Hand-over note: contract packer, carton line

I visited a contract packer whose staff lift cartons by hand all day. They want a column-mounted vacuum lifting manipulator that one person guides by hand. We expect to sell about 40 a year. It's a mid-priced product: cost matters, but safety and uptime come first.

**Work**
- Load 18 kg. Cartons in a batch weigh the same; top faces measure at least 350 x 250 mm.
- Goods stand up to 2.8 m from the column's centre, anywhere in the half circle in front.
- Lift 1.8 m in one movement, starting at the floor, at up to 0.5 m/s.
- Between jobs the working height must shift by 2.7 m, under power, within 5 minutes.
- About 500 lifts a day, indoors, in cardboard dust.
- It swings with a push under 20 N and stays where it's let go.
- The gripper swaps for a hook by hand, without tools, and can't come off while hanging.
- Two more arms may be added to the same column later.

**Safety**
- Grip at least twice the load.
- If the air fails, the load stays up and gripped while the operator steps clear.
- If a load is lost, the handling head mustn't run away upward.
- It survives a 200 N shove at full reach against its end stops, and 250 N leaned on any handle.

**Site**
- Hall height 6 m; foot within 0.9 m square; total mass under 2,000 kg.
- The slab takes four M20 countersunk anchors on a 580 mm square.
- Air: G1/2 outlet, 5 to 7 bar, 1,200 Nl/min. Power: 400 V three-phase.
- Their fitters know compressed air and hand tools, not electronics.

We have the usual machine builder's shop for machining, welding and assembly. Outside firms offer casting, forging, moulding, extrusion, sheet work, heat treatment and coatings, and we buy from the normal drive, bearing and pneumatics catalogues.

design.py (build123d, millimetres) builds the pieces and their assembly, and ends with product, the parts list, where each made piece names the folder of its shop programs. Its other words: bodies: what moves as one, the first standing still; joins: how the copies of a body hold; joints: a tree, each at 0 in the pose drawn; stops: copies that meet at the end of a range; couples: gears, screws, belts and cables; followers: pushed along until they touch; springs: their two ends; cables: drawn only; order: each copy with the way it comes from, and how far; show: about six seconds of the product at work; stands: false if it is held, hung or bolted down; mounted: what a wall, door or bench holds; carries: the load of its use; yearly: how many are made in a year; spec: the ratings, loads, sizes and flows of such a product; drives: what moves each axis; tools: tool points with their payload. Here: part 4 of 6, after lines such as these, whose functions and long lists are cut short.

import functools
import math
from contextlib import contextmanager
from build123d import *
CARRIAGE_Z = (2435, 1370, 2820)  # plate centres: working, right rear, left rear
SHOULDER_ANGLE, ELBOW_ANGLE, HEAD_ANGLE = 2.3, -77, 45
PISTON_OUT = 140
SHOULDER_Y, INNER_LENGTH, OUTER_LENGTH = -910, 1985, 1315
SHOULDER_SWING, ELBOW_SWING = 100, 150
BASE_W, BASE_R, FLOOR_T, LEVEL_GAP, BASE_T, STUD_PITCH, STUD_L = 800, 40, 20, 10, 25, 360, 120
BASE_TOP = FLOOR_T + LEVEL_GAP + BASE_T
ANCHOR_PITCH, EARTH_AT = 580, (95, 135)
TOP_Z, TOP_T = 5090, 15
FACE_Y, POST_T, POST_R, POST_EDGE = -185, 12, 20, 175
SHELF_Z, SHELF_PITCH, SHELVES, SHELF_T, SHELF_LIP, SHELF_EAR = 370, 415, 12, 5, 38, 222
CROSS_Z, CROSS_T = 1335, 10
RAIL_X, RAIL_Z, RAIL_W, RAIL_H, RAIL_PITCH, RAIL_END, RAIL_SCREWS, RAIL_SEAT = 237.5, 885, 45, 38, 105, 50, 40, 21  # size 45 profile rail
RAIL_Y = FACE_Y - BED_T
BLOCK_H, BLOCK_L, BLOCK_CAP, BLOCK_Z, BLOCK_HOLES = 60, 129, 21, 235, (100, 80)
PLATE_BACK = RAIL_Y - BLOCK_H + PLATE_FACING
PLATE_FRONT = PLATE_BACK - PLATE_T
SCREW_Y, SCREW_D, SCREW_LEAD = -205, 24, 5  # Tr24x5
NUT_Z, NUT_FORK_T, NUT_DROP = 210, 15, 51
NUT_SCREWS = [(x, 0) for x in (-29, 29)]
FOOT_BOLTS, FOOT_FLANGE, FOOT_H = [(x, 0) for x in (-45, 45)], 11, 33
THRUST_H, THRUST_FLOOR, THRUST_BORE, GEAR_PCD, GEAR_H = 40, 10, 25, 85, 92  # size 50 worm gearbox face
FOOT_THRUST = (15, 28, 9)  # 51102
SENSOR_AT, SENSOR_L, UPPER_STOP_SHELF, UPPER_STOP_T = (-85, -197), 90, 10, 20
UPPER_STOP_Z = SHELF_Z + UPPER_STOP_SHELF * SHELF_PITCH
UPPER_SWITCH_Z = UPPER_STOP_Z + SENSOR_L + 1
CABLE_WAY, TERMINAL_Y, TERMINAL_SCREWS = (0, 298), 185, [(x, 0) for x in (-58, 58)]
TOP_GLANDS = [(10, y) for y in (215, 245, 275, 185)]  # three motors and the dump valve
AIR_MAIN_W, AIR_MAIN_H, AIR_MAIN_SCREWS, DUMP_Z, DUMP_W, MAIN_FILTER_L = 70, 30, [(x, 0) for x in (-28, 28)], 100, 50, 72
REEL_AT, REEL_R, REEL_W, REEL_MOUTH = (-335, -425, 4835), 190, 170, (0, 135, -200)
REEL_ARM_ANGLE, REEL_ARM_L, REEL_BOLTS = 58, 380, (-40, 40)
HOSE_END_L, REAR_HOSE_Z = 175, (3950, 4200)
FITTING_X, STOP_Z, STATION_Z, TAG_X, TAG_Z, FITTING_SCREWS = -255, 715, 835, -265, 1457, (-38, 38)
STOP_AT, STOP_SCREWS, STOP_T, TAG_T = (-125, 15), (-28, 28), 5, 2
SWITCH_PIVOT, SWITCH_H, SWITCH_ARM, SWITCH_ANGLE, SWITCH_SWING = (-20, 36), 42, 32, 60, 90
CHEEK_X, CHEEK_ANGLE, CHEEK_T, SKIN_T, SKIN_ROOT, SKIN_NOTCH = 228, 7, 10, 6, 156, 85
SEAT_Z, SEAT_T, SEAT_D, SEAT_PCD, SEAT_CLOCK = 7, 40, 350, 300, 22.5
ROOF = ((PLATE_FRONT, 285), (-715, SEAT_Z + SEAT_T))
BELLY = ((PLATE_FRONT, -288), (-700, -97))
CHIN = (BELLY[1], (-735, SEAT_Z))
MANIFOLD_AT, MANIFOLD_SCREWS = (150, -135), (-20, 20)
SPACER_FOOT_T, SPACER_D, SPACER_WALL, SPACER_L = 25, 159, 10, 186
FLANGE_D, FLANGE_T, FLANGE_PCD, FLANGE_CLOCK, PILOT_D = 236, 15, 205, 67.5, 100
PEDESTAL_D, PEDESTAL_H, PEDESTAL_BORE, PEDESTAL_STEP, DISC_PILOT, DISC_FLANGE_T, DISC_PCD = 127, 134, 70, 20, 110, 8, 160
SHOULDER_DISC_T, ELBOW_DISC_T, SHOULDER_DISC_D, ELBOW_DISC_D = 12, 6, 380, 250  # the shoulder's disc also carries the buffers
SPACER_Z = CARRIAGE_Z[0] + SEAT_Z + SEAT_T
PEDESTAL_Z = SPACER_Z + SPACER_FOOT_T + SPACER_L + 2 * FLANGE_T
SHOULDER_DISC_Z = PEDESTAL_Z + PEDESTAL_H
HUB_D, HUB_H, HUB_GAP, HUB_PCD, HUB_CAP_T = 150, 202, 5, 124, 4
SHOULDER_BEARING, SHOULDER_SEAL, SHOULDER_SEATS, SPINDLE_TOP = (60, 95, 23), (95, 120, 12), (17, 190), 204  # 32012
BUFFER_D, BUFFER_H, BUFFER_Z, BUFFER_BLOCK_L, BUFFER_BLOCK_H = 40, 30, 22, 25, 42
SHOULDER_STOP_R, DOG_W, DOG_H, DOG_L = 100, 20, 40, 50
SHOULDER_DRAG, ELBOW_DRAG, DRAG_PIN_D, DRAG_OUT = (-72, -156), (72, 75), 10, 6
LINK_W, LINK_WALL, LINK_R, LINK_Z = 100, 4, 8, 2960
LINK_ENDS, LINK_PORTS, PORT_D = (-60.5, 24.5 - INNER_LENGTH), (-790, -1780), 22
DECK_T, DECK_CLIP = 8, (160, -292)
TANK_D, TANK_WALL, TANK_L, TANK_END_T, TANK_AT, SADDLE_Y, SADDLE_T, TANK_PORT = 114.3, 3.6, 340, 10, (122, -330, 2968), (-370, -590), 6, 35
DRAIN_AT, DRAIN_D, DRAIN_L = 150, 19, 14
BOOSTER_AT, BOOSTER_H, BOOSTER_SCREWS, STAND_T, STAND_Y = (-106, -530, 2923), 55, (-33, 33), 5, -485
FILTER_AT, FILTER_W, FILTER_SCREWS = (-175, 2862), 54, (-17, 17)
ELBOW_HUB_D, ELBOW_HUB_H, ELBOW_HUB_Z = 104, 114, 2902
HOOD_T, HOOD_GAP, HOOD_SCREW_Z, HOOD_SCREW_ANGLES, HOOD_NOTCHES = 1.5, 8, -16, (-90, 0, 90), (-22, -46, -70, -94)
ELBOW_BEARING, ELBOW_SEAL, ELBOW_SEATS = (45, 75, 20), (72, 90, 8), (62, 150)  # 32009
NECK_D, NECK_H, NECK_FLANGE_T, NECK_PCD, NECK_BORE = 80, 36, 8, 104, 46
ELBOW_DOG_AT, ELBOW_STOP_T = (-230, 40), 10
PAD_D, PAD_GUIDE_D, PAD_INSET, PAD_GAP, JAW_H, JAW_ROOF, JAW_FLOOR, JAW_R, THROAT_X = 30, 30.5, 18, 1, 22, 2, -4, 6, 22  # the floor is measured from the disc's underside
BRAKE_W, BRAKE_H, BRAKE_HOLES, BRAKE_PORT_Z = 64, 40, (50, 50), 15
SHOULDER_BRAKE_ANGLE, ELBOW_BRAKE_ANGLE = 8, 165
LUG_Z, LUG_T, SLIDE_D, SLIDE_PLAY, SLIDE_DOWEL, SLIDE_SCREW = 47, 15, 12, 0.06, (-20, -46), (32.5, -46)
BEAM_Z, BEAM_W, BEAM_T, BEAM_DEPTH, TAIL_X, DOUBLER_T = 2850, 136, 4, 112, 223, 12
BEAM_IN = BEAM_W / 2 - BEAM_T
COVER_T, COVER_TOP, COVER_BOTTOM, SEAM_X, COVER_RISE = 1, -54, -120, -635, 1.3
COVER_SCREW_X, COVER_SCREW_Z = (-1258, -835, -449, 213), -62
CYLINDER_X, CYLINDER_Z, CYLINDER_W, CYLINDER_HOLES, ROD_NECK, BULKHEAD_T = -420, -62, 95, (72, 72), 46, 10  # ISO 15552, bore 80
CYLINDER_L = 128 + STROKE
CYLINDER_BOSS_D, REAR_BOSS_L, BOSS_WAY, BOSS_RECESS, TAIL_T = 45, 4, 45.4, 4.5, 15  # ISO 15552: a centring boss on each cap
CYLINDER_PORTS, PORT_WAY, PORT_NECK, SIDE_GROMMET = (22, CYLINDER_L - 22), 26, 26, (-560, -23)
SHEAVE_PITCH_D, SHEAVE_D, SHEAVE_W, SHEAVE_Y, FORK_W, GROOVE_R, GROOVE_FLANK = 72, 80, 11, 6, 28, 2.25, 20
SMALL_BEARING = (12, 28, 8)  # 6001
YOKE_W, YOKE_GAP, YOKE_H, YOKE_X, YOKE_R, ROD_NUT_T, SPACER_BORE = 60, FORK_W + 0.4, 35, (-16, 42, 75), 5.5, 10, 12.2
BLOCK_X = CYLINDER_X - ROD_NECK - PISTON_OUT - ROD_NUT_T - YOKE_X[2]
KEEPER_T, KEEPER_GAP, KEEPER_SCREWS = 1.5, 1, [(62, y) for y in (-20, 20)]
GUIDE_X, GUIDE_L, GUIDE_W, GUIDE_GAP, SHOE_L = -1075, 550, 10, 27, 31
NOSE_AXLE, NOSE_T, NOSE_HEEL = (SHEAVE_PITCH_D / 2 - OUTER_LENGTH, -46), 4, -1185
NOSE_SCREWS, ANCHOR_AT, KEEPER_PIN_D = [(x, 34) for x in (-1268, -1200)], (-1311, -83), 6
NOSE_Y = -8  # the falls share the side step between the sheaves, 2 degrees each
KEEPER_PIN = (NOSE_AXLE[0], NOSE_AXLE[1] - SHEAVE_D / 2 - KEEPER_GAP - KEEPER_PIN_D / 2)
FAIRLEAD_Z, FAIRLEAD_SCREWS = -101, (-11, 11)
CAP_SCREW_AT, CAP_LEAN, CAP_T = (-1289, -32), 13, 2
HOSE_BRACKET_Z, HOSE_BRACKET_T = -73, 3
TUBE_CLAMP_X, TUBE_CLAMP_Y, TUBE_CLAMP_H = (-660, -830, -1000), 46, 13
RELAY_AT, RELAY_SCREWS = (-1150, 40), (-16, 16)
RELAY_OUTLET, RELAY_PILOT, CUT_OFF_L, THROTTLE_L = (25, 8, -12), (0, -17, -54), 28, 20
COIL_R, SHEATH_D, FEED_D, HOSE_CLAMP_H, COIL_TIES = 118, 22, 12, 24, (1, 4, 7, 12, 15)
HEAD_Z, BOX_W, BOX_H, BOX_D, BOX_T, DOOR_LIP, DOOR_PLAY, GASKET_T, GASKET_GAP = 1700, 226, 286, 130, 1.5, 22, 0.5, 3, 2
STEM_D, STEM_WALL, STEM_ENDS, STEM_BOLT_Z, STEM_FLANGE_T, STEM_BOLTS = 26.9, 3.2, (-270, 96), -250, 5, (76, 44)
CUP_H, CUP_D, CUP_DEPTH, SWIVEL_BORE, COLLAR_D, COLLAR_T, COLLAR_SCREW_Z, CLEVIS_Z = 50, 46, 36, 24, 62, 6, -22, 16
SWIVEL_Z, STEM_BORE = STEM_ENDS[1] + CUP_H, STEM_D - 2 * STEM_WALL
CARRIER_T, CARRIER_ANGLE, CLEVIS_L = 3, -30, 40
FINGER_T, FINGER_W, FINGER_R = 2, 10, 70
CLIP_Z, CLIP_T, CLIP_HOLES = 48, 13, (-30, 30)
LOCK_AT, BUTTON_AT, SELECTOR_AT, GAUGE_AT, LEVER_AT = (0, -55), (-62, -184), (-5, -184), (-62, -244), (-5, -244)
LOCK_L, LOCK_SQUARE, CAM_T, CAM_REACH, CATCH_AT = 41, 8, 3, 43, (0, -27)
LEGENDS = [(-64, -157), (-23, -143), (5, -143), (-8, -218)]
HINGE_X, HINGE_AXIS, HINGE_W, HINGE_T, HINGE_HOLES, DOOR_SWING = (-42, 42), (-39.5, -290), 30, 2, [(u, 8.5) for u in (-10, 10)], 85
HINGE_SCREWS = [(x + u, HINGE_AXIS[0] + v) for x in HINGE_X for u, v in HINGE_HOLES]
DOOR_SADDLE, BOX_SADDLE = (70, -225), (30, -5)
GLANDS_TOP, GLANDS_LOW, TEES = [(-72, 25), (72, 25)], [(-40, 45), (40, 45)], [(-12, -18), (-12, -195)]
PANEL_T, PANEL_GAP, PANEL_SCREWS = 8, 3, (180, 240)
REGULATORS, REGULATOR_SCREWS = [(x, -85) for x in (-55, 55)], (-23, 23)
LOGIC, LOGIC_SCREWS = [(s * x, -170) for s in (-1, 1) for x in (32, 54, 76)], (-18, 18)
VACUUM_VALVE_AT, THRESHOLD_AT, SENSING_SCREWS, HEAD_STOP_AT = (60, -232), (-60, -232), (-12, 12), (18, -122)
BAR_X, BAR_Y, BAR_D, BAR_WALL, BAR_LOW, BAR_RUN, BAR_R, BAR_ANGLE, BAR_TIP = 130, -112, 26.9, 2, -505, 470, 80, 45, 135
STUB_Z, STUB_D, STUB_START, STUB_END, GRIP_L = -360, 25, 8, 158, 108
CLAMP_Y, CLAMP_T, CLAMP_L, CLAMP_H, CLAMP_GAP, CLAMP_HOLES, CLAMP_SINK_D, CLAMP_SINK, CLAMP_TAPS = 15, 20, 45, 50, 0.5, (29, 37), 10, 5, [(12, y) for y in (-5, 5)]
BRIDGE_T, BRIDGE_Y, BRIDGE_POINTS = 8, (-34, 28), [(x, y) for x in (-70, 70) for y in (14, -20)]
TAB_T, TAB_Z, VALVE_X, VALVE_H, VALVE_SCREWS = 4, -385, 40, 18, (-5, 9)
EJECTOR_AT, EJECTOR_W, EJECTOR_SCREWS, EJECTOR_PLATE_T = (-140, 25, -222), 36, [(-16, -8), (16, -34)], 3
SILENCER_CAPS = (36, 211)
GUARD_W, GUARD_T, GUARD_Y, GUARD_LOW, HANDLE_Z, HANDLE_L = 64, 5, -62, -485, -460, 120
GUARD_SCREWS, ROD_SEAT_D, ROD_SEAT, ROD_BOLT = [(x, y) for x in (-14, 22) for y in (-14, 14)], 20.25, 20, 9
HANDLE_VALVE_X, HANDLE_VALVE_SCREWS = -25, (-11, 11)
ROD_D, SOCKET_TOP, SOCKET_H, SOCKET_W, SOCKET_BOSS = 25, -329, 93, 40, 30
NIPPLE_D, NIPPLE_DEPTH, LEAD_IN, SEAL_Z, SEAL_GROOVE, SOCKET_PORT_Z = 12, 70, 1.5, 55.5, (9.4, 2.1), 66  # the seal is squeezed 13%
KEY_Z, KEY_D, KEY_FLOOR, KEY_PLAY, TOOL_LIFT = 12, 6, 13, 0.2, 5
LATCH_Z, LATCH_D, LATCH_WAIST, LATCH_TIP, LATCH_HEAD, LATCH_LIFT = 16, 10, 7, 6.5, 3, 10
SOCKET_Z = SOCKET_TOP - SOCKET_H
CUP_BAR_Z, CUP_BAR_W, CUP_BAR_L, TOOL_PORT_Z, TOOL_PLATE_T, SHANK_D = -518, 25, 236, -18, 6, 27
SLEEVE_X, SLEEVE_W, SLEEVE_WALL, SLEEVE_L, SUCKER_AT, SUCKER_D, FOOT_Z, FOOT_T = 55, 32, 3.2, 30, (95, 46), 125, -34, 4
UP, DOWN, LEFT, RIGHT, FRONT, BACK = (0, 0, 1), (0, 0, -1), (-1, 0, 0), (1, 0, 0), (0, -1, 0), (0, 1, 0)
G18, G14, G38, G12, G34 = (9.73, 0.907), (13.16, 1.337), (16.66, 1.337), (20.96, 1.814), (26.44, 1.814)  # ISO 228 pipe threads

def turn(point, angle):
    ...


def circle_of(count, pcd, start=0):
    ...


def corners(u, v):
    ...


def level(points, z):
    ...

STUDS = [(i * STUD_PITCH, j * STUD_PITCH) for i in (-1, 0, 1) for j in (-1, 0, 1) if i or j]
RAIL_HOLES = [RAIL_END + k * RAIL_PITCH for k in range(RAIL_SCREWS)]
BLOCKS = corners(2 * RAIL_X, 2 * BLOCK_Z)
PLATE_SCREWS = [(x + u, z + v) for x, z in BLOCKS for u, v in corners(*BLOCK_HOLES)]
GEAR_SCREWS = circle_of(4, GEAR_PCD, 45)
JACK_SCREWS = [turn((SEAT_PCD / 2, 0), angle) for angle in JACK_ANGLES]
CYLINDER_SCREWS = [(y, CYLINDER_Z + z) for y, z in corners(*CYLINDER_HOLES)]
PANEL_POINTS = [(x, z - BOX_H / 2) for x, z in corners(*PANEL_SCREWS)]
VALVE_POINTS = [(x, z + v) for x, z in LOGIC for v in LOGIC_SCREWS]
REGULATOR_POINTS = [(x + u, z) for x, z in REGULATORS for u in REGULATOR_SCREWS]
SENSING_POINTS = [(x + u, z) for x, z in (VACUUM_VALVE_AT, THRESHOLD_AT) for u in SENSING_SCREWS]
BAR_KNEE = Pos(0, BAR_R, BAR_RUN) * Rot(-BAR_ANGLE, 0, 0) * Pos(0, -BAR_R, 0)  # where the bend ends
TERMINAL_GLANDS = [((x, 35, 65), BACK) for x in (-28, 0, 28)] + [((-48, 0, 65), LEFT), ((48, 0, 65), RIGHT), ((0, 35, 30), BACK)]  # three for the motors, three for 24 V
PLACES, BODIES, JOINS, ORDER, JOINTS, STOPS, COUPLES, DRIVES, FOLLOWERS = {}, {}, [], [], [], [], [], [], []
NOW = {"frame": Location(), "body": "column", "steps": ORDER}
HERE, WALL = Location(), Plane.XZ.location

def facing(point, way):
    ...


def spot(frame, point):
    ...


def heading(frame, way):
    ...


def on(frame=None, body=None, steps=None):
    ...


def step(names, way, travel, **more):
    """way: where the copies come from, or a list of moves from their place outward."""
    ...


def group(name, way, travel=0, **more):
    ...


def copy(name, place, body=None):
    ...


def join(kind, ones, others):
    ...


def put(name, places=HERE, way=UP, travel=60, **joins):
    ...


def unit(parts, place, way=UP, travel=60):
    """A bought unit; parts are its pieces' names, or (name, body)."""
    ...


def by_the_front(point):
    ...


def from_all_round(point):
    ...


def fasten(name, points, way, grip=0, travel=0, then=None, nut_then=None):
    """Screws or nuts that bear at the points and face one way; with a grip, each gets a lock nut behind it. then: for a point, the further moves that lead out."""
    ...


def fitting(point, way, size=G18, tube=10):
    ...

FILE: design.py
def in_line(name, collar, place):
    """A push-in joiner that hangs in a run of tube."""
    step([copy(name, place), copy(collar, place), copy(collar, place * Rot(180, 0, 0))], FRONT, 30)


def drag(point, disc_z):
    """The drag plunger on a brake disc, locked by a nut on its plate; gives its pin."""
    _, pin = unit(["Drag plunger", "Drag pin"], Pos(*point, disc_z), UP, 140)
    put("Drag nut", Pos(*point, LINK_Z - LINK_W / 2), UP, 120)
    return pin


def joint(name, kind, parent, child, frame, at=(0, 0, 0), axis=UP, ends=None, **more):
    """ends: for each end of the range, its value and the two copies that meet there."""
    if ends:
        more["range"] = [end[0] for end in ends]
        STOPS.extend({"joint": name, "at": end[0], "between": list(end[1:])} for end in ends if end[1:])
    JOINTS.append({"name": name, "type": kind, "on": parent, "moves": child, "at": spot(frame, at), "axis": heading(frame, axis), **more})


FACES = [Rot(0, 0, 120 * k) for k in range(3)]
SHOULDER = Pos(0, SHOULDER_Y, 0)
INNER = SHOULDER * Rot(0, 0, SHOULDER_ANGLE)
ELBOW = INNER * Pos(0, -INNER_LENGTH, 0)
OUTER = ELBOW * Pos(0, 0, BEAM_Z) * Rot(0, 0, 90 + ELBOW_ANGLE)
NOSE = OUTER * Pos(0, NOSE_Y, 0)
ROPE_AT = (-OUTER_LENGTH, NOSE_Y - SHEAVE_Y, FAIRLEAD_Z - 10)
HEAD = Pos(*spot(OUTER, ROPE_AT)[:2], HEAD_Z) * Rot(0, 0, HEAD_ANGLE)

# The column: one MIG weldment, levelled on eight studs
floor_plate = put("Floor plate")
fasten(f"Stud M20x{STUD_L}", level(STUDS, STUD_L), UP)
fasten("Thin nut M20", level(STUDS, FLOOR_T), UP, travel=STUD_L)
with group("column weldment", UP, STUD_L):
    base = put("Base plate", Pos(0, 0, BASE_TOP - BASE_T))
    tube = put("Central tube", Pos(0, 0, BASE_TOP), weld=base)
    floors = sorted([(SHELF_Z + k * SHELF_PITCH, "Shelf") for k in range(SHELVES)] + [(CROSS_Z, "Cross plate")])
    floors = {z: put(name, Pos(0, 0, z), UP, TOP_Z + 50 - z, weld=tube) for z, name in floors}
    upper_stops = [put("Upper stop", face * Pos(0, 0, UPPER_STOP_Z), turn(FRONT, 120 * k), 300, weld=[tube, floors[UPPER_STOP_Z]]) for k, face in enumerate(FACES)]
    posts = [put("Post", face * Pos(0, 0, BASE_TOP), turn(RIGHT, 120 * k - 30), 200, weld=[base, upper_stops[(k + 1) % 3], *floors.values()]) for k, face in enumerate(FACES)]
    top_plate = put("Top plate", Pos(0, 0, TOP_Z), weld=[tube, *posts])
    put("Reel arm", [face * Pos(*REEL_AT[:2], TOP_Z + TOP_T) * Rot(0, 0, REEL_ARM_ANGLE) for face in FACES], weld=top_plate)
fasten("Nut M20", level(STUDS, BASE_TOP), UP, travel=STUD_L)
put("Terminal box", Pos(0, TERMINAL_Y, BASE_TOP), RIGHT, 250)
fasten("Cap screw M6x16", [(x, TERMINAL_Y, BASE_TOP + 6) for x, _ in TERMINAL_SCREWS], UP, travel=130, then=lambda p: [(300, 0, 0)])
with on(Pos(0, TERMINAL_Y, BASE_TOP)):
    for point, way in reversed(TERMINAL_GLANDS):
        put("Cable gland", facing(point, way), [tuple(Vector(way) * 15), (0, 0, 100), (0, -50, 0), (math.copysign(300, way[0]), 0, 0)])
put("Earth lug", Pos(*EARTH_AT, BASE_TOP), RIGHT, 200)
fasten("Bolt M6x10", [(*EARTH_AT, BASE_TOP + 1)], UP, then=lambda p: [(200, 0, 0)])
with on(Pos(0, 0, TOP_Z + TOP_T)):
    put("Cable gland", [Pos(*p) for p in TOP_GLANDS])
    put("Air manifold")
    fasten("Cap screw M6x40", level(AIR_MAIN_SCREWS, AIR_MAIN_H), UP)
    for angle in (0, 120, 240):
        fitting(turn((0, -AIR_MAIN_W / 2, 13), angle), turn(FRONT, angle), G38, 12)
    put("Dump valve", Pos(0, 0, AIR_MAIN_H))
    main_filter = put("Main filter", Pos(-DUMP_W / 2, 0, AIR_MAIN_H + DUMP_Z), LEFT)


def cheek_place(side):
    along = Vector(turn(FRONT, -side * CHEEK_ANGLE))
    across = along.cross(Vector(UP))
    return Plane(Vector(side * CHEEK_X, PLATE_FRONT, 0) - across * (side * CHEEK_T / 2), along, across).location


def skin_place(line, side):
    root, tip = (Vector(0, *p) for p in line)
    return Plane(root, (side, 0, 0), Vector(side, 0, 0).cross(tip - root)).location


# Each face: two rails, four blocks, a carriage, its screw drive and a hose reel
reels = []
for k, (face, z, name) in enumerate(zip(FACES, CARRIAGE_Z, ("carriage", "right carriage", "left carriage"))):
    spindle, switch, thrust_z, blocks = name + " screw", name + " switch", TOP_Z + TOP_T + THRUST_FLOOR, {}
    on_screw = lambda height: Pos(0, SCREW_Y, height)
    with on(face):
        beds = [copy("Rail bed", Pos(s * RAIL_X, FACE_Y, RAIL_Z)) for s in (1, -1)]
        ORDER.append({"put": beds, "in_place": "poured"})
        for bed, post in zip(beds, (posts[k], posts[k - 1])):
            join("glue", bed, post)
        put("Rail", [Pos(s * RAIL_X, RAIL_Y, RAIL_Z) for s in (-1, 1)], FRONT)
        fasten("Cap screw M12x40", [(s * RAIL_X, RAIL_Y - RAIL_SEAT, RAIL_Z + v) for s in (-1, 1) for v in RAIL_HOLES], FRONT)
        put("Limit switch", Pos(*SENSOR_AT, UPPER_SWITCH_Z), UP, 30)
        put("Switch nut", Pos(*SENSOR_AT, UPPER_STOP_Z + UPPER_STOP_T), UP, SENSOR_L)
        foot, foot_ring = unit(["Foot bearing", ("Foot bearing ring", spindle)], on_screw(CROSS_Z))
        fasten("Bolt M10x35", [(x, SCREW_Y, CROSS_Z + FOOT_FLANGE) for x, _ in FOOT_BOLTS], UP, FOOT_FLANGE + CROSS_T)
        screw, nut, safety_nut = copy("Lead screw", on_screw(CROSS_Z), spindle), copy("Drive nut", on_screw(z + NUT_Z), name), copy("Safety nut", on_screw(z + NUT_Z), name)
        step([screw, nut, safety_nut], [(0, 0, 65), (0, -150, 0)], 0)
        join("press", foot_ring, screw)
        housing = put("Thrust housing", on_screw(TOP_Z + TOP_T), UP, 150)
        unit(["Thrust housing washer", ("Thrust shaft washer", spindle)], on_screw(thrust_z), UP, 150)
        join("press", f"Thrust housing washer-{k + 1}", housing)
        join("press", f"Thrust shaft washer-{k + 1}", screw)
        unit([("Screw locknut", spindle)], on_screw(thrust_z + 10), UP, 150)
        under_foot = on_screw(CROSS_Z - CROSS_T) * Rot(180, 0, 0)
        unit(["Foot housing washer", ("Foot shaft washer", spindle)], under_foot, [(0, 0, -30), (0, -100, 0)])
        unit([("Foot locknut", spindle)], under_foot * Pos(0, 0, FOOT_THRUST[2]), [(0, 0, -30), (0, -100, 0)])
        motor = unit(["Gearmotor", ("Gearmotor output", spindle)], on_screw(TOP_Z + TOP_T + THRUST_H), UP, 150)
        join("press", motor[1], screw)
        fasten("Cap screw M8x70", [(x, SCREW_Y + y, TOP_Z) for x, y in GEAR_SCREWS], DOWN, travel=85, then=by_the_front)
    with on(face * Pos(0, 0, z), name):
        for x, v in sorted(BLOCKS, key=lambda p: -p[1]):
            blocks[x, v] = unit(["Guide block", "Block end caps"], Pos(x, RAIL_Y, v), [(0, 0, RAIL_Z - 100 - z - v), (0, -100, 0)])
        with group(name + " weldment", FRONT, 120):
            plate = put("Side carriage plate" if k == 2 else "Carriage plate", Pos(0, PLATE_BACK, 0) * WALL)
            fork = put("Nut fork", on_screw(NUT_Z), BACK, weld=plate)
            if k == 0:
                cheeks = put("Bracket cheek", [cheek_place(-1)], FRONT, weld=plate)
                seat = put("Seat flange", Pos(0, SHOULDER_Y, SEAT_Z), RIGHT, weld=cheeks)
                belly = put("Bracket belly", skin_place(BELLY, 1), RIGHT, 600, weld=[plate, *cheeks])
                chin = put("Bracket chin", skin_place(CHIN, 1), RIGHT, 600, weld=[belly, seat, *cheeks])
                roof = put("Bracket roof", skin_place(ROOF, -1), RIGHT, 600, weld=[plate, seat, *cheeks])
                put("Bracket cheek", cheek_place(1), RIGHT, 200, weld=[plate, seat, belly, chin, roof])
        for x, v in sorted(PLATE_SCREWS, key=lambda p: abs(p[1])):
            put("Block screw", facing((x, PLATE_FRONT, v), FRONT), [(0, -40, 0), (0, 0, v)] if k == 0 else FRONT)
        fasten("Cap screw M8x25", [(x, SCREW_Y, NUT_Z - 12) for x, _ in NUT_SCREWS], DOWN, then=lambda p: [(3.5 * p[0], 0, 0), (0, 0, 200), (0, -200, 0)])
    with on(face):
        reels.append(unit(["Hose reel", "Reel bracket"], Pos(*REEL_AT), DOWN))
        fasten("Bolt M10x25", [Vector(*REEL_AT[:2], TOP_Z + 2 * TOP_T) + Vector(turn((x, 0, 0), REEL_ARM_ANGLE)) for x in REEL_BOLTS], UP)
    with on(face * Pos(FITTING_X, FACE_Y, STATION_Z) * WALL):
        lever_place = Pos(*SWITCH_PIVOT) * Rot(0, 0, SWITCH_ANGLE - 90)
        lever, switch_case = copy("Switch lever", lever_place, switch), copy("Lower limit switch", HERE)
        step([switch_case, lever], UP, 60)
        fasten("Button screw M5x12", [(0, v, 4) for v in FITTING_SCREWS], UP)
        joint(switch, "hinge", "column", switch, NOW["frame"], (*SWITCH_PIVOT, SWITCH_H), DOWN, [(end, lever, switch_case) for end in (0, SWITCH_SWING)])
        FOLLOWERS.append({"joint": switch, "between": [lever, blocks[-RAIL_X, -BLOCK_Z][1]], "toward": -1})
    joint(name, "slide", "column", name, face, (0, SCREW_Y, z), ends=[(CROSS_Z + FOOT_H + NUT_DROP - NUT_Z - z, safety_nut, foot), (UPPER_STOP_Z - NUT_FORK_T - NUT_Z - z, fork, upper_stops[k])])
    joint(spindle, "hinge", "column", spindle, face, (0, SCREW_Y, thrust_z))
    COUPLES.append({"follows": spindle, "drive": name, "ratio": -360 / SCREW_LEAD, "between": [screw, nut], "unit": True})
    DRIVES.append({"joint": name, "by": motor, "rated": 7000, "peak": 7000, "speed": 11.7, "brake": True})  # the limiter's 20 N m at 140 rpm on a 5 mm lead, 28% efficient

# The rear hoses hang from their reels, shut until an arm is plugged in
REEL_OUTLET = tuple(Vector(REEL_AT) + Vector(REEL_MOUTH) + Vector(0, 0, 25))
REAR_HOSES = list(zip(FACES[1:], REAR_HOSE_Z, ("right hose", "left hose")))
for (face, z, name), reel in zip(REAR_HOSES, reels[1:]):
    with on(face, name):
        put("Hose end", Pos(*REEL_OUTLET[:2], z - HOSE_END_L), DOWN)
    joint(name, "cord", "column", name, face, REEL_OUTLET, DOWN, range=[z + 50 - REEL_OUTLET[2], z - CROSS_Z], holds_by=reel)

with on(Pos(FITTING_X, FACE_Y, STOP_Z) * WALL):
    put("Stop bracket")
    fasten("Button screw M5x12", [(0, v, STOP_T) for v in FITTING_SCREWS], UP)
    unit(["Stop station", "Stop button"], Pos(*STOP_AT, STOP_T))
    fasten("Cap screw M4x10", [(STOP_AT[0], STOP_AT[1] + v, STOP_T + 6) for v in STOP_SCREWS], UP, travel=45)
with on(Pos(TAG_X, FACE_Y, TAG_Z) * WALL):
    put("Tag bracket")
    fasten("Button screw M4x10", [(0, v, TAG_T) for v in FITTING_SCREWS], UP)


def buffer_stop(name, dog_place, side, plate):
    """A block welded to a plate, with the buffer that a dog meets on one side of its y; gives the buffer."""
    with on(dog_place * Rot(0, 0, 90 - side * 90) * Pos(0, DOG_W / 2 + BUFFER_H, 0)):
        put(name, weld=plate)
        return put("Buffer", Pos(0, 0, BUFFER_Z) * WALL, FRONT, 15)


# Spacer, pedestal and shoulder disc; the lower cone is pressed onto the bare spindle
INLET = Pos(0, 0, CARRIAGE_Z[0]) * cheek_place(-1) * Pos(*MANIFOLD_AT, CHEEK_T / 2)
with on(INLET, "carriage"):
    put("Inlet valve")
    fasten("Cap screw M5x55", [(0, v, 48) for v in MANIFOLD_SCREWS], UP)
    unit(["Coupler plug", "Hose end"], facing((19, 32, 32), BACK), BACK)
    fitting((36, -8, 24), RIGHT, G38, 12)
    put("Blanking plug", facing((36, 18, 24), RIGHT), RIGHT, 20, press=fitting((36, 18, 24), RIGHT)[1])
with on(SHOULDER, "carriage"):
    fasten("Set screw M10x50", level(JACK_SCREWS, SPACER_Z - 50), DOWN)
    with group("spacer", UP, 60):
        spacer_foot = put("Spacer foot", Pos(0, 0, SPACER_Z))
        spacer = put("Spacer tube", Pos(0, 0, SPACER_Z + SPACER_FOOT_T), weld=spacer_foot)
        put("Spacer flange", Pos(0, 0, PEDESTAL_Z - 2 * FLANGE_T), weld=spacer)
    fasten("Bolt M16x90", level(circle_of(4, SEAT_PCD, SEAT_CLOCK), SPACER_Z + SPACER_FOOT_T), UP, SPACER_FOOT_T + SEAT_T)
    with group("pedestal", UP, 60):
        pedestal = put("Pedestal", Pos(0, 0, PEDESTAL_Z))
        put("Pedestal flange", Pos(0, 0, PEDESTAL_Z - FLANGE_T), DOWN, weld=pedestal)
        disc_flange = put("Disc flange", Pos(0, 0, SHOULDER_DISC_Z - SHOULDER_DISC_T - DISC_FLANGE_T), weld=pedestal)
        shoulder_spindle = put("Shoulder spindle", Pos(0, 0, SHOULDER_DISC_Z), UP, 120, press=pedestal)
    fasten("Bolt M12x50", level(circle_of(4, FLANGE_PCD, FLANGE_CLOCK), PEDESTAL_Z), UP, 2 * FLANGE_T, nut_then=from_all_round)
    with group("shoulder disc", UP, 220):
        shoulder_disc, buffers = put("Shoulder disc", Pos(0, 0, SHOULDER_DISC_Z)), []
        for s in (-1, 1):
            swung = SHOULDER * Rot(0, 0, 90 + s * SHOULDER_SWING)
            buffers.append(buffer_stop("Buffer block", swung * Pos(SHOULDER_STOP_R, 0, SHOULDER_DISC_Z), s, shoulder_disc))
    fasten("Bolt M8x16", level(circle_of(4, DISC_PCD, 45), SHOULDER_DISC_Z - SHOULDER_DISC_T - DISC_FLANGE_T), DOWN, then=lambda p: [(3 * p[0], 3 * p[1], 0)])
    put("Disc pin", [Pos(*p, SHOULDER_DISC_Z - SHOULDER_DISC_T - DISC_FLANGE_T) for p in circle_of(2, DISC_PCD)], press=[shoulder_disc, disc_flange])
    put("Backing ring", Pos(0, 0, SHOULDER_DISC_Z), UP, 220)
    put("Shoulder bearing cone", Pos(0, 0, SHOULDER_DISC_Z + SHOULDER_SEATS[0]), UP, 220, press=shoulder_spindle)


def bearing_cups(name, hub, z, seats):
    """The cups of two taper roller bearings, back to back in a hub."""
    for height, way in zip(seats, (UP, DOWN)):
        put(name, facing((0, 0, z + height), way), tuple(-Vector(way)), press=hub)


# The inner link: welded, fitted with its cups and seals, and lowered onto the spindle; the upper cone slides on after it
HUB_Z, ELBOW_DISC_Z, HOOD_Z, UNION_Z = SHOULDER_DISC_Z + HUB_GAP, BEAM_Z + NECK_H + ELBOW_DISC_T, ELBOW_HUB_Z + ELBOW_HUB_H, SHOULDER_DISC_Z + SPINDLE_TOP
SHOULDER_CALIPER = Rot(0, 0, SHOULDER_BRAKE_ANGLE) * Pos(SHOULDER_DISC_D / 2 - PAD_INSET, 0, SHOULDER_DISC_Z)
ELBOW_CALIPER = Pos(0, -INNER_LENGTH, 0) * Rot(0, 0, ELBOW_BRAKE_ANGLE) * Pos(ELBOW_DISC_D / 2 - PAD_INSET, 0, ELBOW_DISC_Z)
TANK_FRONT = (TANK_AT[0], TANK_AT[1] - TANK_L - TANK_END_T, TANK_AT[2] - TANK_PORT)
TANK_REAR = (TANK_AT[0], TANK_AT[1] + TANK_END_T, TANK_AT[2] - TANK_PORT)
TANK_DRAIN = (TANK_AT[0], TANK_AT[1] - DRAIN_AT, TANK_AT[2] - TANK_D / 2 + TANK_WALL)
FILTER = Pos(FILTER_AT[0], STAND_Y - STAND_T - FILTER_W / 2, FILTER_AT[1])
with on(INNER, "inner link"):
    with group("inner link", UP, 400):
        link = put("Inner link", Pos(0, 0, LINK_Z))
        hub = put("Shoulder hub", Pos(0, 0, HUB_Z), BACK, weld=link)
        elbow_hub = put("Elbow hub", Pos(0, -INNER_LENGTH, ELBOW_HUB_Z), FRONT, weld=link)
        put("Deck plate", Pos(0, 0, LINK_Z - LINK_W / 2), DOWN, weld=[link, hub])
        shoulder_dog = put("Shoulder dog", Pos(0, (HUB_D + DOG_L) / 2, HUB_Z + 1) * Rot(0, 0, 90), BACK, weld=hub)
        elbow_stop = put("Elbow stop", Pos(0, -INNER_LENGTH, LINK_Z - LINK_W / 2), DOWN, weld=link)
        under_stop = ELBOW * Pos(0, 0, LINK_Z - LINK_W / 2 - ELBOW_STOP_T)
        elbow_buffers = [buffer_stop("Elbow buffer block", under_stop * Rot(0, 0, 90 + s * ELBOW_SWING) * Pos(*ELBOW_DOG_AT) * Rot(180, 0, 0), s, elbow_stop) for s in (-1, 1)]
        shoulder_lug = put("Shoulder lug", SHOULDER_CALIPER * Pos(0, 0, LUG_Z), RIGHT, weld=hub)
        elbow_lug = put("Elbow lug", ELBOW_CALIPER * Pos(0, 0, LUG_Z), LEFT, weld=[link, elbow_hub])
        put("Booster stand", Pos(0, STAND_Y, BOOSTER_AT[2]), LEFT, weld=link)
        saddles = put("Tank saddle", [Pos(TANK_AT[0], y, TANK_AT[2]) * WALL for y in SADDLE_Y], RIGHT, weld=link)
        tank = put("Tank shell", Pos(*TANK_AT) * WALL, (0.5, 0, 0.866), 150, weld=saddles)
        put("Tank end", Pos(*TANK_AT) * WALL * Pos(0, 0, TANK_L), FRONT, weld=tank)
        put("Tank end", Pos(*TANK_AT) * WALL * Pos(0, 0, -TANK_END_T), UP, 150, weld=tank)
        put("Drain socket", Pos(*TANK_DRAIN), DOWN, weld=tank)
        bearing_cups("Shoulder bearing cup", hub, SHOULDER_DISC_Z, SHOULDER_SEATS)
        put("Shoulder seal", Pos(0, 0, HUB_Z), DOWN, press=hub)
        with on(ELBOW):
            bearing_cups("Elbow bearing cup", elbow_hub, BEAM_Z, ELBOW_SEATS)
            put("Elbow seal", Pos(0, 0, ELBOW_HUB_Z), DOWN, press=elbow_hub)
    unit([("Shoulder bearing cone", "carriage")], facing((0, 0, SHOULDER_DISC_Z + SHOULDER_SEATS[1]), DOWN))
    unit([("Shoulder locknut", "carriage")], Pos(0, 0, SHOULDER_DISC_Z + SHOULDER_SEATS[1]))
    with group("rotary union", UP, 80):
        unit([("Union stem", "carriage"), "Union body"], Pos(0, 0, UNION_Z))
        with on(body="carriage"):
            fitting((0, 0, UNION_Z - 13), DOWN, G38, 12)
    put("Hub cap", Pos(0, 0, HUB_Z + HUB_H))
    fasten("Cap screw M5x12", level(circle_of(4, HUB_PCD, 45), HUB_Z + HUB_H + HUB_CAP_T), UP)
    fitting((0, -18, UNION_Z + 30), FRONT, G38, 12)
    shoulder_drag = drag(SHOULDER_DRAG, SHOULDER_DISC_Z)
    put("Deck clip", Pos(*DECK_CLIP, LINK_Z - LINK_W / 2) * Rot(0, 0, 90))
    fasten("Bolt M10x25", [(*DECK_CLIP, LINK_Z - LINK_W / 2 + 2)], UP, DECK_T + 2)
    put("Link grommet", [facing((-LINK_W / 2, y, LINK_Z), RIGHT) for y in LINK_PORTS], LEFT, 15, snap=link)
    put("Safety valve", Pos(*TANK_FRONT), FRONT)
    fitting(TANK_REAR, BACK, G38, 12)
    put("Drain cock", Pos(*TANK_DRAIN) * Pos(0, 0, -DRAIN_L) * Rot(180, 0, 0), DOWN)
    with on(INNER * FILTER):
        put("Filter regulator", HERE, FRONT)
        fasten("Cap screw M5x60", [(u, -FILTER_W / 2, 0) for u in FILTER_SCREWS], FRONT)
        fitting((0, -FILTER_W / 2, -18), FRONT, G38, 12)
        fitting((0, FILTER_W / 2, -28), BACK, G38, 8)
    with on(INNER * Pos(*BOOSTER_AT)):
        put("Booster")
        fasten("Bolt M8x16", [(u, 0, -STAND_T) for u in BOOSTER_SCREWS], DOWN)
        fitting((-50, -15, 50), LEFT, G38, 12)
        fitting((-50, 15, 80), LEFT, G38, 12)


def sheave_pair(name, frame, way):
    """Two sheaves with their bearings and three spacers, along the frame's z; gives the inner rings. They lie back to back, so neither can walk off its bearing."""
    carrier, rings = NOW["body"], []
    with group(name + " sheaves", way, 120), on(frame):
        put("Sheave spacer", Pos(0, 0, -2 * SHEAVE_Y))
        for side, z in (("far", -SHEAVE_Y), ("near", SHEAVE_Y)):
            body = f"{side} {name} sheave"
            with group(body, UP, 40), on(frame * facing((0, 0, z), (0, 0, z))):
                sheave = unit([("Sheave", body)], HERE)
                inner, outer = unit(["Bearing inner ring", ("Bearing outer ring", body)], Pos(0, 0, -SMALL_BEARING[2] / 2))
            join("press", outer, sheave)
            put("Sheave spacer", Pos(0, 0, z + SHEAVE_Y))
            joint(body, "hinge", carrier, body, frame, (0, 0, z))
            rings.append(inner)
    return rings


# The outer link with its lift unit, raised into the elbow
NOSE_SIDE = FORK_W / 2 + NOSE_T
with on(OUTER, "outer link"):
    with group("outer link", DOWN, 200):
        beam = put("Outer link")
        neck = put("Elbow neck", weld=beam)
        put("Neck doubler", Pos(0, 0, -BEAM_T), DOWN, 130, weld=[beam, neck])
        elbow_dog = put("Elbow dog", Pos(*ELBOW_DOG_AT), weld=beam)
        put("Bulkhead", Pos(CYLINDER_X - BULKHEAD_T, 0, 0), DOWN, 130, weld=beam)
        for v in (1, -1):
            put("Guide bar", [Pos(GUIDE_X, s * (BEAM_IN - GUIDE_W / 2), CYLINDER_Z + v * (GUIDE_GAP + GUIDE_W) / 2) for s in (-1, 1)], DOWN, 100, weld=beam)
        elbow_spindle = put("Elbow spindle", HERE, DOWN, 300, press=neck)
        put("Elbow bearing cone", Pos(0, 0, ELBOW_SEATS[0]), UP, 120, press=elbow_spindle)
        for s in (-1, 1):
            put("Tube clamp", [Pos(x, s * TUBE_CLAMP_Y, -BEAM_T) for x in TUBE_CLAMP_X], [(0, 0, -15), (0, -s * 30, 0), (0, 0, -130)], glue=beam)
        with on(OUTER * Pos(CYLINDER_X, 0, CYLINDER_Z)):
            cylinder, piston = copy("Lift cylinder", HERE), copy("Lift piston", Pos(-PISTON_OUT, 0, 0), "sheave block")
            step([cylinder, piston], [(35, 0, 0), (0, 0, -5), (915, 0, 0)], 0)
        fasten("Cap screw M10x25", [(CYLINDER_X - BULKHEAD_T, y, z) for y, z in CYLINDER_SCREWS], LEFT)
        put("Tail plate", Pos(CYLINDER_X + CYLINDER_L, 0, 0), RIGHT)
        fasten("Cap screw M10x30", [(CYLINDER_X + CYLINDER_L + TAIL_T, y, z) for y, z in CYLINDER_SCREWS], RIGHT)
        put("Tail buffer", facing((CYLINDER_X + CYLINDER_L + TAIL_T, 0, COVER_TOP), RIGHT), RIGHT)
        with on(OUTER * Pos(BLOCK_X, 0, CYLINDER_Z), "sheave block"):
            put("Rod nut", facing((YOKE_X[2], 0, 0), RIGHT), LEFT, 750)
            with group("sheave block", LEFT, 750):
                yoke = put("Yoke")
                block_rings = sheave_pair("block", NOW["frame"] * WALL, LEFT)
                block_axle = put("Block axle", WALL, FRONT, 110, press=[yoke, *block_rings])  # a light fit: the link's walls keep it in, by the shoes
                for s in (-1, 1):
                    put("Guide shoe", facing((0, s * YOKE_W / 2, 0), (0, s, 0)), (0, s, 0), press=block_axle)
                for angle, way in ((0, UP), (180, DOWN)):
                    put("Rope keeper", Rot(angle, 0, 0), way)
                fasten("Cap screw M5x50", level(KEEPER_SCREWS, YOKE_H / 2 + KEEPER_T), UP, YOKE_H + 2 * KEEPER_T)
        with group("nose", DOWN, 150), on(NOSE):
            far_cheek = put("Far nose cheek")
            put("Shim ring", Pos(ANCHOR_AT[0], NOSE_SIDE + 2, ANCHOR_AT[1]) * WALL, BACK)
            put("Anchor eye", Pos(ANCHOR_AT[0], NOSE_SIDE + 10, ANCHOR_AT[1]) * WALL, BACK)
            fasten("Button screw M8x25", [(ANCHOR_AT[0], FORK_W / 2, ANCHOR_AT[1])], FRONT, NOSE_T + 10)
            nose_place = Pos(NOSE_AXLE[0], 0, NOSE_AXLE[1]) * WALL
            nose_rings = sheave_pair("nose", NOSE * nose_place, FRONT)
            put("Fairlead", Pos(-OUTER_LENGTH, 0, FAIRLEAD_Z), FRONT)
            near_cheek = put("Near nose cheek", HERE, FRONT)
            put("Keeper pin", Pos(KEEPER_PIN[0], NOSE_SIDE, KEEPER_PIN[1]) * WALL, FRONT, press=[near_cheek, far_cheek])
            put("Nose axle", nose_place, FRONT, 100, press=nose_rings)
            for s in (-1, 1):
                put("Wide washer", facing((NOSE_AXLE[0], s * NOSE_SIDE, NOSE_AXLE[1]), (0, s, 0)), (0, s, 0))
                fasten("Cap screw M6x10", [(NOSE_AXLE[0], s * (NOSE_SIDE + 1.6), NOSE_AXLE[1])], (0, s, 0))
            put("Hose bracket", Pos(-OUTER_LENGTH, 0, 0), FRONT)
            fasten("Cap screw M5x50", [(u - OUTER_LENGTH, -NOSE_SIDE - HOSE_BRACKET_T, FAIRLEAD_Z) for u in FAIRLEAD_SCREWS], FRONT, 2 * NOSE_SIDE + HOSE_BRACKET_T)
            put("Hose clamp", Pos(-OUTER_LENGTH, -SHEAVE_Y - COIL_R, HOSE_BRACKET_Z - HOSE_BRACKET_T) * Rot(180, 0, 0), DOWN)
            fasten("Cap screw M6x10", [(-OUTER_LENGTH, -SHEAVE_Y - COIL_R, HOSE_BRACKET_Z)], UP)
        fasten("Button screw M6x16", [(x, NOSE_Y + s * y, 0) for x, y in NOSE_SCREWS for s in (-1, 1)], UP, BEAM_T + NOSE_T, nut_then=lambda p: [(15, 0, 0), (0, 0, -150)])
        with group("relay valve", DOWN, 120), on(OUTER * Pos(*RELAY_AT, -BEAM_T)):
            put("Relay valve")
            put("Flow cut-off", facing(RELAY_OUTLET, RIGHT), RIGHT, 10)
            put("Pilot throttle", Pos(*RELAY_PILOT) * WALL, FRONT, 10)
            fitting(Vector(RELAY_OUTLET) + Vector(RIGHT) * CUT_OFF_L, RIGHT, tube=8)
            fitting((25, 0, -32), RIGHT, tube=8)
            fitting((-25, 6, -32), LEFT)
        fasten("Button screw M5x12", [(RELAY_AT[0] + u, RELAY_AT[1], 0) for u in RELAY_SCREWS], UP)
        put("Nose cap", Pos(CAP_SCREW_AT[0], 0, CAP_SCREW_AT[1]) * Rot(0, CAP_LEAN, 0), LEFT)
        for s in (-1, 1):
            put("Wide washer", facing((CAP_SCREW_AT[0], s * BEAM_W / 2, CAP_SCREW_AT[1]), (0, s, 0)), (0, s, 0))
            fasten("Button screw M6x16", [(CAP_SCREW_AT[0], s * (BEAM_W / 2 + 1.6), CAP_SCREW_AT[1])], (0, s, 0), 1.6 + BEAM_T + CAP_T, nut_then=lambda p: [(30, 0, -25), (0, 0, -150)])
        elbow_disc = put("Elbow disc", Pos(0, 0, NECK_H), UP, 140)
        fasten("Bolt M6x22", level(circle_of(4, NECK_PCD, 45), NECK_H + ELBOW_DISC_T), UP, ELBOW_DISC_T + NECK_FLANGE_T, nut_then=from_all_round)
    put("Elbow bearing cone", facing((0, 0, ELBOW_SEATS[1]), DOWN))
    put("Elbow locknut", Pos(0, 0, ELBOW_SEATS[1]))
    for name, x in zip(("Blocking valve", "Speed limiter"), CYLINDER_PORTS):
        put(name, Pos(CYLINDER_X + x, CYLINDER_W / 2, CYLINDER_Z), BACK)
    put("Link grommet", facing((SIDE_GROMMET[0], BEAM_W / 2, SIDE_GROMMET[1]), FRONT), BACK, 15, snap=beam)
    put("Rear cover", Pos(SEAM_X, 0, COVER_BOTTOM), DOWN, 100)
    put("Front cover", Pos(SEAM_X, 0, COVER_BOTTOM) * Rot(0, COVER_RISE, 0), DOWN, 100)
    for s in (-1, 1):
        cover_screws = [(x, s * (BEAM_W / 2 + COVER_T), COVER_SCREW_Z) for x in COVER_SCREW_X]
        fasten("Button screw M5x6", cover_screws[:-1], (0, s, 0))
        fasten("Button screw M5x12", cover_screws[-1:], (0, s, 0))
with on(ELBOW, "inner link"):
    put("Hood spacer", [facing(turn((0, -ELBOW_HUB_D / 2, HOOD_Z + HOOD_SCREW_Z), angle), turn(FRONT, angle)) for angle in HOOD_SCREW_ANGLES])
    hood = put("Elbow hood", Pos(0, 0, HOOD_Z), UP, 130)
    for angle in HOOD_SCREW_ANGLES:
        with on(ELBOW * Rot(0, 0, angle) * Pos(0, -ELBOW_HUB_D / 2, HOOD_Z + HOOD_SCREW_Z)):
            fasten("Cap screw M6x16", [(0, -HOOD_GAP - HOOD_T, 0)], FRONT)
    elbow_drag = drag(ELBOW_DRAG, ELBOW_DISC_Z)
    put("Hood grommet", facing((0, 0, HOOD_Z + HOOD_T), DOWN), snap=hood)
joint("shoulder", "hinge", "carriage", "inner link", INNER, (0, 0, LINK_Z), ends=[(s * SHOULDER_SWING - SHOULDER_ANGLE, shoulder_dog, stop) for s, stop in zip((-1, 1), buffers)], holds_by=[shoulder_drag, shoulder_disc])
joint("elbow", "hinge", "inner link", "outer link", ELBOW, (0, 0, LINK_Z), ends=[(s * ELBOW_SWING - ELBOW_ANGLE, elbow_dog, stop) for s, stop in zip((-1, 1), elbow_buffers)], holds_by=[elbow_drag, elbow_disc])

# Parking brakes, applied by springs and released by air. Each caliper floats on two ground pins: the piston meets the disc and lifts the caliper until both pads grip.
# They hold 158 N m at the shoulder and 98 N m at the elbow, and slip before a hard push strains the arm.
for axis, place, disc, disc_t, lug in (("shoulder", SHOULDER_CALIPER, shoulder_disc, SHOULDER_DISC_T, shoulder_lug), ("elbow", ELBOW_CALIPER, elbow_disc, ELBOW_DISC_T, elbow_lug)):
    name, housing = axis + " brake", axis + " caliper"
    with on(INNER * place, housing):
        with group(name, RIGHT, 100):
            caliper = put(housing.capitalize() + " frame")
            fixed_pad = put("Fixed pad", Pos(0, 0, JAW_FLOOR - disc_t), glue=caliper)
            with group(name + " cylinder", UP, 40):
                brake = unit(["Brake cylinder", ("Brake piston", name)], Pos(0, 0, JAW_H))
                pad = unit([("Moving pad", name)], HERE, DOWN)
            fasten("Cap screw M6x50", level(corners(*BRAKE_HOLES), JAW_H + BRAKE_H), UP)
        with on(body="inner link"):
            slide_screw = put("Slide screw", Pos(*SLIDE_SCREW, LUG_Z), DOWN, 90)
            put("Slide dowel", facing((*SLIDE_DOWEL, LUG_Z + LUG_T), DOWN), UP, 70, press=lug)
    joint(housing, "slide", "inner link", housing, INNER * place, (*SLIDE_SCREW, 0), UP, [(0, caliper, slide_screw), (PAD_GAP, fixed_pad, disc)], holds_by="load")
    joint(name, "slide", housing, name, INNER * place, (0, 0, JAW_H), DOWN, [(0, *brake[::-1]), (2 * PAD_GAP, *pad, disc)], after={housing: PAD_GAP})
    DRIVES.append({"joint": name, "by": brake, "rated": 1150, "peak": 1150, "speed": 20})

# The tool hangs in the socket by the latch pin; the head hangs on the rope by the swivel
CARRIER = Pos(0, 0, SWIVEL_Z + COLLAR_T) * Rot(0, 0, CARRIER_ANGLE)
PANEL_Y = BOX_D / 2 - BOX_T - PANEL_GAP
DOOR = HEAD * Pos(0, -BOX_D / 2, 0) * WALL
SADDLES = (Pos(DOOR_SADDLE[0], BOX_T - BOX_D / 2, DOOR_SADDLE[1]) * Rot(-90, 0, 0), Pos(*BOX_SADDLE, BOX_T - BOX_H))
LATCH = HEAD * facing((SOCKET_BOSS, 0, SOCKET_Z + LATCH_Z), RIGHT)
ROPE_EYE_Z = SWIVEL_Z + CLEVIS_Z + CLEVIS_L
with on(HEAD, "head"):
    unit([("Rope eye", "rope end"), ("Rope sleeve", "rope end")], Pos(0, 0, ROPE_EYE_Z) * Rot(0, 0, CARRIER_ANGLE), DOWN)
    with group("head", DOWN, 100):
        stem = put("Stem")
        put("Stem flange", HERE, UP, 110, weld=stem)
        swivel_cup = put("Swivel cup", Pos(0, 0, SWIVEL_Z) * Rot(0, 0, CARRIER_ANGLE), weld=stem)
        put("Rivet nut", facing((0, (STEM_D - 1) / 2, CLIP_Z), BACK), BACK, crimp=stem)
        with group("swivel", UP, 60), on(HEAD * Pos(0, 0, SWIVEL_Z), "rope end"):
            put("Swivel pin")
            for k in (1, 2):
                _, outer_ring = unit(["Bearing inner ring", ("Bearing outer ring", "head")], Pos(0, 0, -k * SMALL_BEARING[2]), DOWN)
                join("press", outer_ring, swivel_cup)
            put("Shim ring", Pos(0, 0, -2 * SMALL_BEARING[2] - 2), DOWN)
            fasten("Lock nut M10", [(0, 0, -2 * SMALL_BEARING[2] - 2)], DOWN, travel=20)
        with on(HEAD * CARRIER):
            with group("collar", UP, 80):
                collar = put("Swivel collar", Pos(0, 0, -COLLAR_T))
                put("Coil carrier", weld=collar)
                put("Hose clamp", [Pos(s * COIL_R, 0, CARRIER_T) * Rot(0, 0, 90) for s in (-1, 1)])
                fasten("Button screw M6x10", [(s * COIL_R, 0, 0) for s in (-1, 1)], DOWN)
                put("Panel spacer", Pos(-FINGER_R, 0, CARRIER_T))
                swivel_stop, = fasten("Cap screw M5x16", [(-FINGER_R, 0, CARRIER_T + PANEL_GAP)], UP, CARRIER_T + PANEL_GAP)
            for s in (-1, 1):
                fasten("Cap screw M6x16", [(s * COLLAR_D / 2, 0, COLLAR_SCREW_Z - COLLAR_T)], (s, 0, 0))
            with on(body="rope end"):
                fasten("Thin nut M10", [(0, 0, CLEVIS_Z - COLLAR_T - FINGER_T - 5)], UP, travel=30)
                finger = put("Swivel finger", Pos(0, 0, CLEVIS_Z - COLLAR_T - FINGER_T))
                put("Clevis", Pos(0, 0, CLEVIS_Z - COLLAR_T))
        with group("control box", DOWN, 300):
            box = put("Control box")
            join("press", fasten("Clinch nut M4", level(HINGE_SCREWS, BOX_T - BOX_H), UP), box)
            for point, way in [(p, UP) for p in level(GLANDS_TOP, 0)] + [(p, DOWN) for p in level(GLANDS_LOW, -BOX_H)]:
                with on(HEAD * facing(point, way)):
                    put("Tube gland")
                    put("Panel nut", facing((0, 0, -BOX_T), DOWN), DOWN, 10)
            with on(HEAD * Pos(0, PANEL_Y, 0) * WALL):
                put("Panel spacer", [Pos(x, z, -PANEL_GAP) for x, z in PANEL_POINTS], UP, 140)
                with group("valve panel", UP, 140):
                    put("Valve panel")
                    put("Precision regulator", [Pos(*p, PANEL_T) for p in REGULATORS])
                    put("Logic valve", [Pos(*p, PANEL_T) for p in LOGIC])
                    put("Vacuum valve", Pos(*VACUUM_VALVE_AT, PANEL_T))
                    put("Threshold valve", Pos(*THRESHOLD_AT, PANEL_T))
                    fasten("Cap screw M4x12", level(REGULATOR_POINTS, PANEL_T + 4), UP)
                    fasten("Cap screw M4x40", level(SENSING_POINTS, PANEL_T + 35), UP)
                    fasten("Cap screw M4x30", level(VALVE_POINTS, PANEL_T + 25), UP)
                fasten("Button screw M5x12", level(PANEL_POINTS, -PANEL_GAP - BOX_T), DOWN)
            with on(HEAD * facing((BOX_W / 2, *HEAD_STOP_AT), RIGHT)):
                unit(["Head stop valve", "Head stop button"], HERE)
                put("Panel nut", facing((0, 0, -BOX_T), DOWN), DOWN, 30)
            for y, z in TEES:
                place = Pos(-BOX_W / 2, y, z)
                step([copy("Bulkhead tee", place), *[copy("Tee collar", place * facing((-24, 0, 0), way)) for way in (UP, DOWN)]], LEFT, 60)
            put("Bulkhead nut", [facing((BOX_T - BOX_W / 2, y, z), RIGHT) for y, z in TEES], RIGHT, 15)
        fasten("Button screw M6x16", level(corners(*STEM_BOLTS), STEM_FLANGE_T), UP, STEM_FLANGE_T + BOX_T, travel=25, then=by_the_front, nut_then=by_the_front)
        put("Tube clip", Pos(0, STEM_D / 2, CLIP_Z), BACK)
        fasten("Cap screw M5x25", [(0, STEM_D / 2 + CLIP_T, CLIP_Z)], BACK)
        with group("handle bridge", DOWN, 120):
            drop_rod = put("Drop rod", Pos(0, 0, SOCKET_TOP + GUARD_T))
            put("Handle bridge", HERE, UP, 100, weld=drop_rod)
        fasten("Cap screw M8x40", [(0, -STEM_D / 2, STEM_BOLT_Z)], FRONT, STEM_D, nut_then=lambda p: [(-30, 0, 0), (0, -200, 0)])
        fasten("Cap screw M6x20", level(BRIDGE_POINTS, -BOX_H - BRIDGE_T), DOWN, BRIDGE_T + BOX_T, then=by_the_front, nut_then=by_the_front)
        put("Tube saddle", SADDLES[1], [(0, 0, 20), (0, -100, 0)], glue=box)
        with on(DOOR, "door"), group("door", UP, 80):
            with on(HEAD):
                door = put("Door")
                put("Tube saddle", SADDLES[0], BACK, glue=door)
                for x in HINGE_X:
                    hinge = unit(["Door leaf", ("Hinge leaf", "head")], Pos(x, *HINGE_AXIS), DOWN)
                    join("weld", hinge[0], door)
            gasket = put("Door gasket", Pos(0, -BOX_H / 2, -BOX_T - GASKET_T), DOWN, glue=door)
            lock = unit(["Door lock", ("Lock insert", "door lock")], Pos(*LOCK_AT))
            controls = {BUTTON_AT: ["Button bezel", "Green button"], SELECTOR_AT: ["Guarded selector"], GAUGE_AT: ["Gauge case", "Gauge dial"], LEVER_AT: ["Brake lever"]}
            for point, parts in controls.items():
                unit(parts, Pos(*point))
            put("Panel nut", [facing((*point, -BOX_T), DOWN) for point in (LOCK_AT, *controls)], DOWN)
            put("Legend plate", [Pos(*point) for point in LEGENDS], glue=door)
            with on(DOOR * Pos(*LOCK_AT, -LOCK_L), "door lock"):
                cam = put("Lock cam", HERE, DOWN)
                put("Wide washer", facing((0, 0, -CAM_T), DOWN), DOWN)
                fasten("Bolt M6x10", [(0, 0, -CAM_T - 1.6)], DOWN)
        fasten("Button screw M4x8", level(HINGE_SCREWS, -BOX_H - HINGE_T), DOWN)
        catch, = fasten("Button screw M6x25", [(*CATCH_AT, STEM_FLANGE_T)], UP, then=by_the_front)
        with group("coupling", DOWN, 120):
            socket = put("Coupling socket", Pos(0, 0, SOCKET_Z))
            socket_key = put("Socket key", facing((0, -KEY_FLOOR - KEY_PLAY, SOCKET_Z + KEY_Z), FRONT), FRONT, press=socket)
            with group("guard", UP, 200):
                guard = put("Guard", Pos(0, 0, SOCKET_TOP))
                handle = put("Short handle", facing((0, GUARD_Y, HANDLE_Z), FRONT), FRONT, weld=guard)
                put("Grip", facing((0, GUARD_Y - HANDLE_L, HANDLE_Z), BACK), FRONT, 120, press=handle)
                with on(HEAD * Pos(HANDLE_VALVE_X, GUARD_Y, HANDLE_Z) * WALL):
                    put("Handle valve", HERE, LEFT)
                    fasten("Button screw M4x25", [(0, v, 20) for v in HANDLE_VALVE_SCREWS], UP)
            fasten("Button screw M5x12", level(GUARD_SCREWS, SOCKET_TOP + GUARD_T), UP)
            fitting((-SOCKET_W / 2, 0, SOCKET_Z + SOCKET_PORT_Z), LEFT)
        fasten("Button screw M8x60", [(-SOCKET_W / 2, 0, SOCKET_TOP - ROD_BOLT)], LEFT, SOCKET_W / 2 + SOCKET_BOSS, then=lambda p: [(0, 200, 0)], nut_then=by_the_front)
        for s, name in ((-1, "left handlebar"), (1, "right handlebar")):
            out, clamp_place = (s, 0, 0), Pos(s * BAR_X, CLAMP_Y, STUB_Z)
            put("Clamp half", clamp_place * Rot(0, 0, 90 + s * 90), out)
            with group(name, out, 150), on(HEAD * Pos(s * BAR_X, BAR_Y, BAR_LOW)):
                bar = put("Handlebar")
                stub = put("Handlebar stub", Pos(0, 0, STUB_Z - BAR_LOW), BACK, weld=bar)
                tabs = [place * Rot(0, 90 + s * 90, 0) for place in (Pos(0, 0, TAB_Z - BAR_LOW), BAR_KNEE * Pos(0, 0, 20))]
                put("Valve tab", tabs, (-s, 0, 0), weld=bar)
                put("Tube plug", facing((0, STUB_END, STUB_Z - BAR_LOW), BACK), BACK, press=stub)
                for end in (HERE, BAR_KNEE * Pos(0, 0, BAR_TIP) * Rot(180, 0, 0)):
                    with on(NOW["frame"] * end):
                        put("Grip", HERE, DOWN, 120, press=bar)
                for tab in tabs:
                    with on(NOW["frame"] * tab * Pos(VALVE_X, 0, 0)):
                        for v in (-1, 1) if s > 0 else (-1,):
                            valve_place = Pos(0, 0, v * (TAB_T + VALVE_H) / 2)
                            valve, _ = unit(["Thumb valve", "Thumb button"], valve_place, FRONT)
                            put("Legend plate", valve_place * Pos(27, -14, 0) * WALL, FRONT, glue=valve)
                        fasten("Cap screw M4x45" if s > 0 else "Cap screw M4x30", [(0, y, -TAB_T / 2 - VALVE_H) for y in VALVE_SCREWS], DOWN, TAB_T + VALVE_H * (2 if s > 0 else 1))
            put("Clamp half", clamp_place * Rot(0, 0, 90 - s * 90), out)
            reach = CLAMP_GAP + CLAMP_T
            fasten("Cap screw M5x55", [(s * (BAR_X + reach - CLAMP_SINK), CLAMP_Y + y, STUB_Z + z) for y, z in corners(*CLAMP_HOLES)], out, 2 * reach - CLAMP_SINK + BRIDGE_T)
        put("Ejector bracket", Pos(-BAR_X, CLAMP_Y, STUB_Z + CLAMP_H / 2), LEFT)
        fasten("Cap screw M4x10", [(-BAR_X - u, CLAMP_Y + v, STUB_Z + CLAMP_H / 2 + EJECTOR_PLATE_T) for u, v in CLAMP_TAPS], UP, travel=20, then=lambda p: [(0, 150, 0)])
        with on(HEAD * Pos(*EJECTOR_AT)):
            with group("ejector", BACK, 100):
                put("Ejector")
                step([copy("Silencer nipple", HERE), copy("Silencer", HERE), *[copy("Silencer cap", Pos(0, 0, z)) for z in SILENCER_CAPS]], UP, 60)
                fitting((0, -25, -20), FRONT)
                fitting((4, 0, -44), DOWN)
            fasten("Cap screw M4x10", [(-EJECTOR_W / 2 - EJECTOR_PLATE_T, u, v) for u, v in EJECTOR_SCREWS], LEFT)
    with on(HEAD * Pos(0, 0, ROPE_EYE_Z) * Rot(0, 0, CARRIER_ANGLE), "rope end"):
        fasten("Bolt M10x35", [(-10, 0, 0)], LEFT, 20)

TOOL = HEAD * Pos(0, 0, CUP_BAR_Z)
SLEEVE_PLAY = (SLEEVE_W - CUP_BAR_W) / 2 - SLEEVE_WALL
CUP_RIM_Z = SLEEVE_PLAY + FOOT_Z - 64
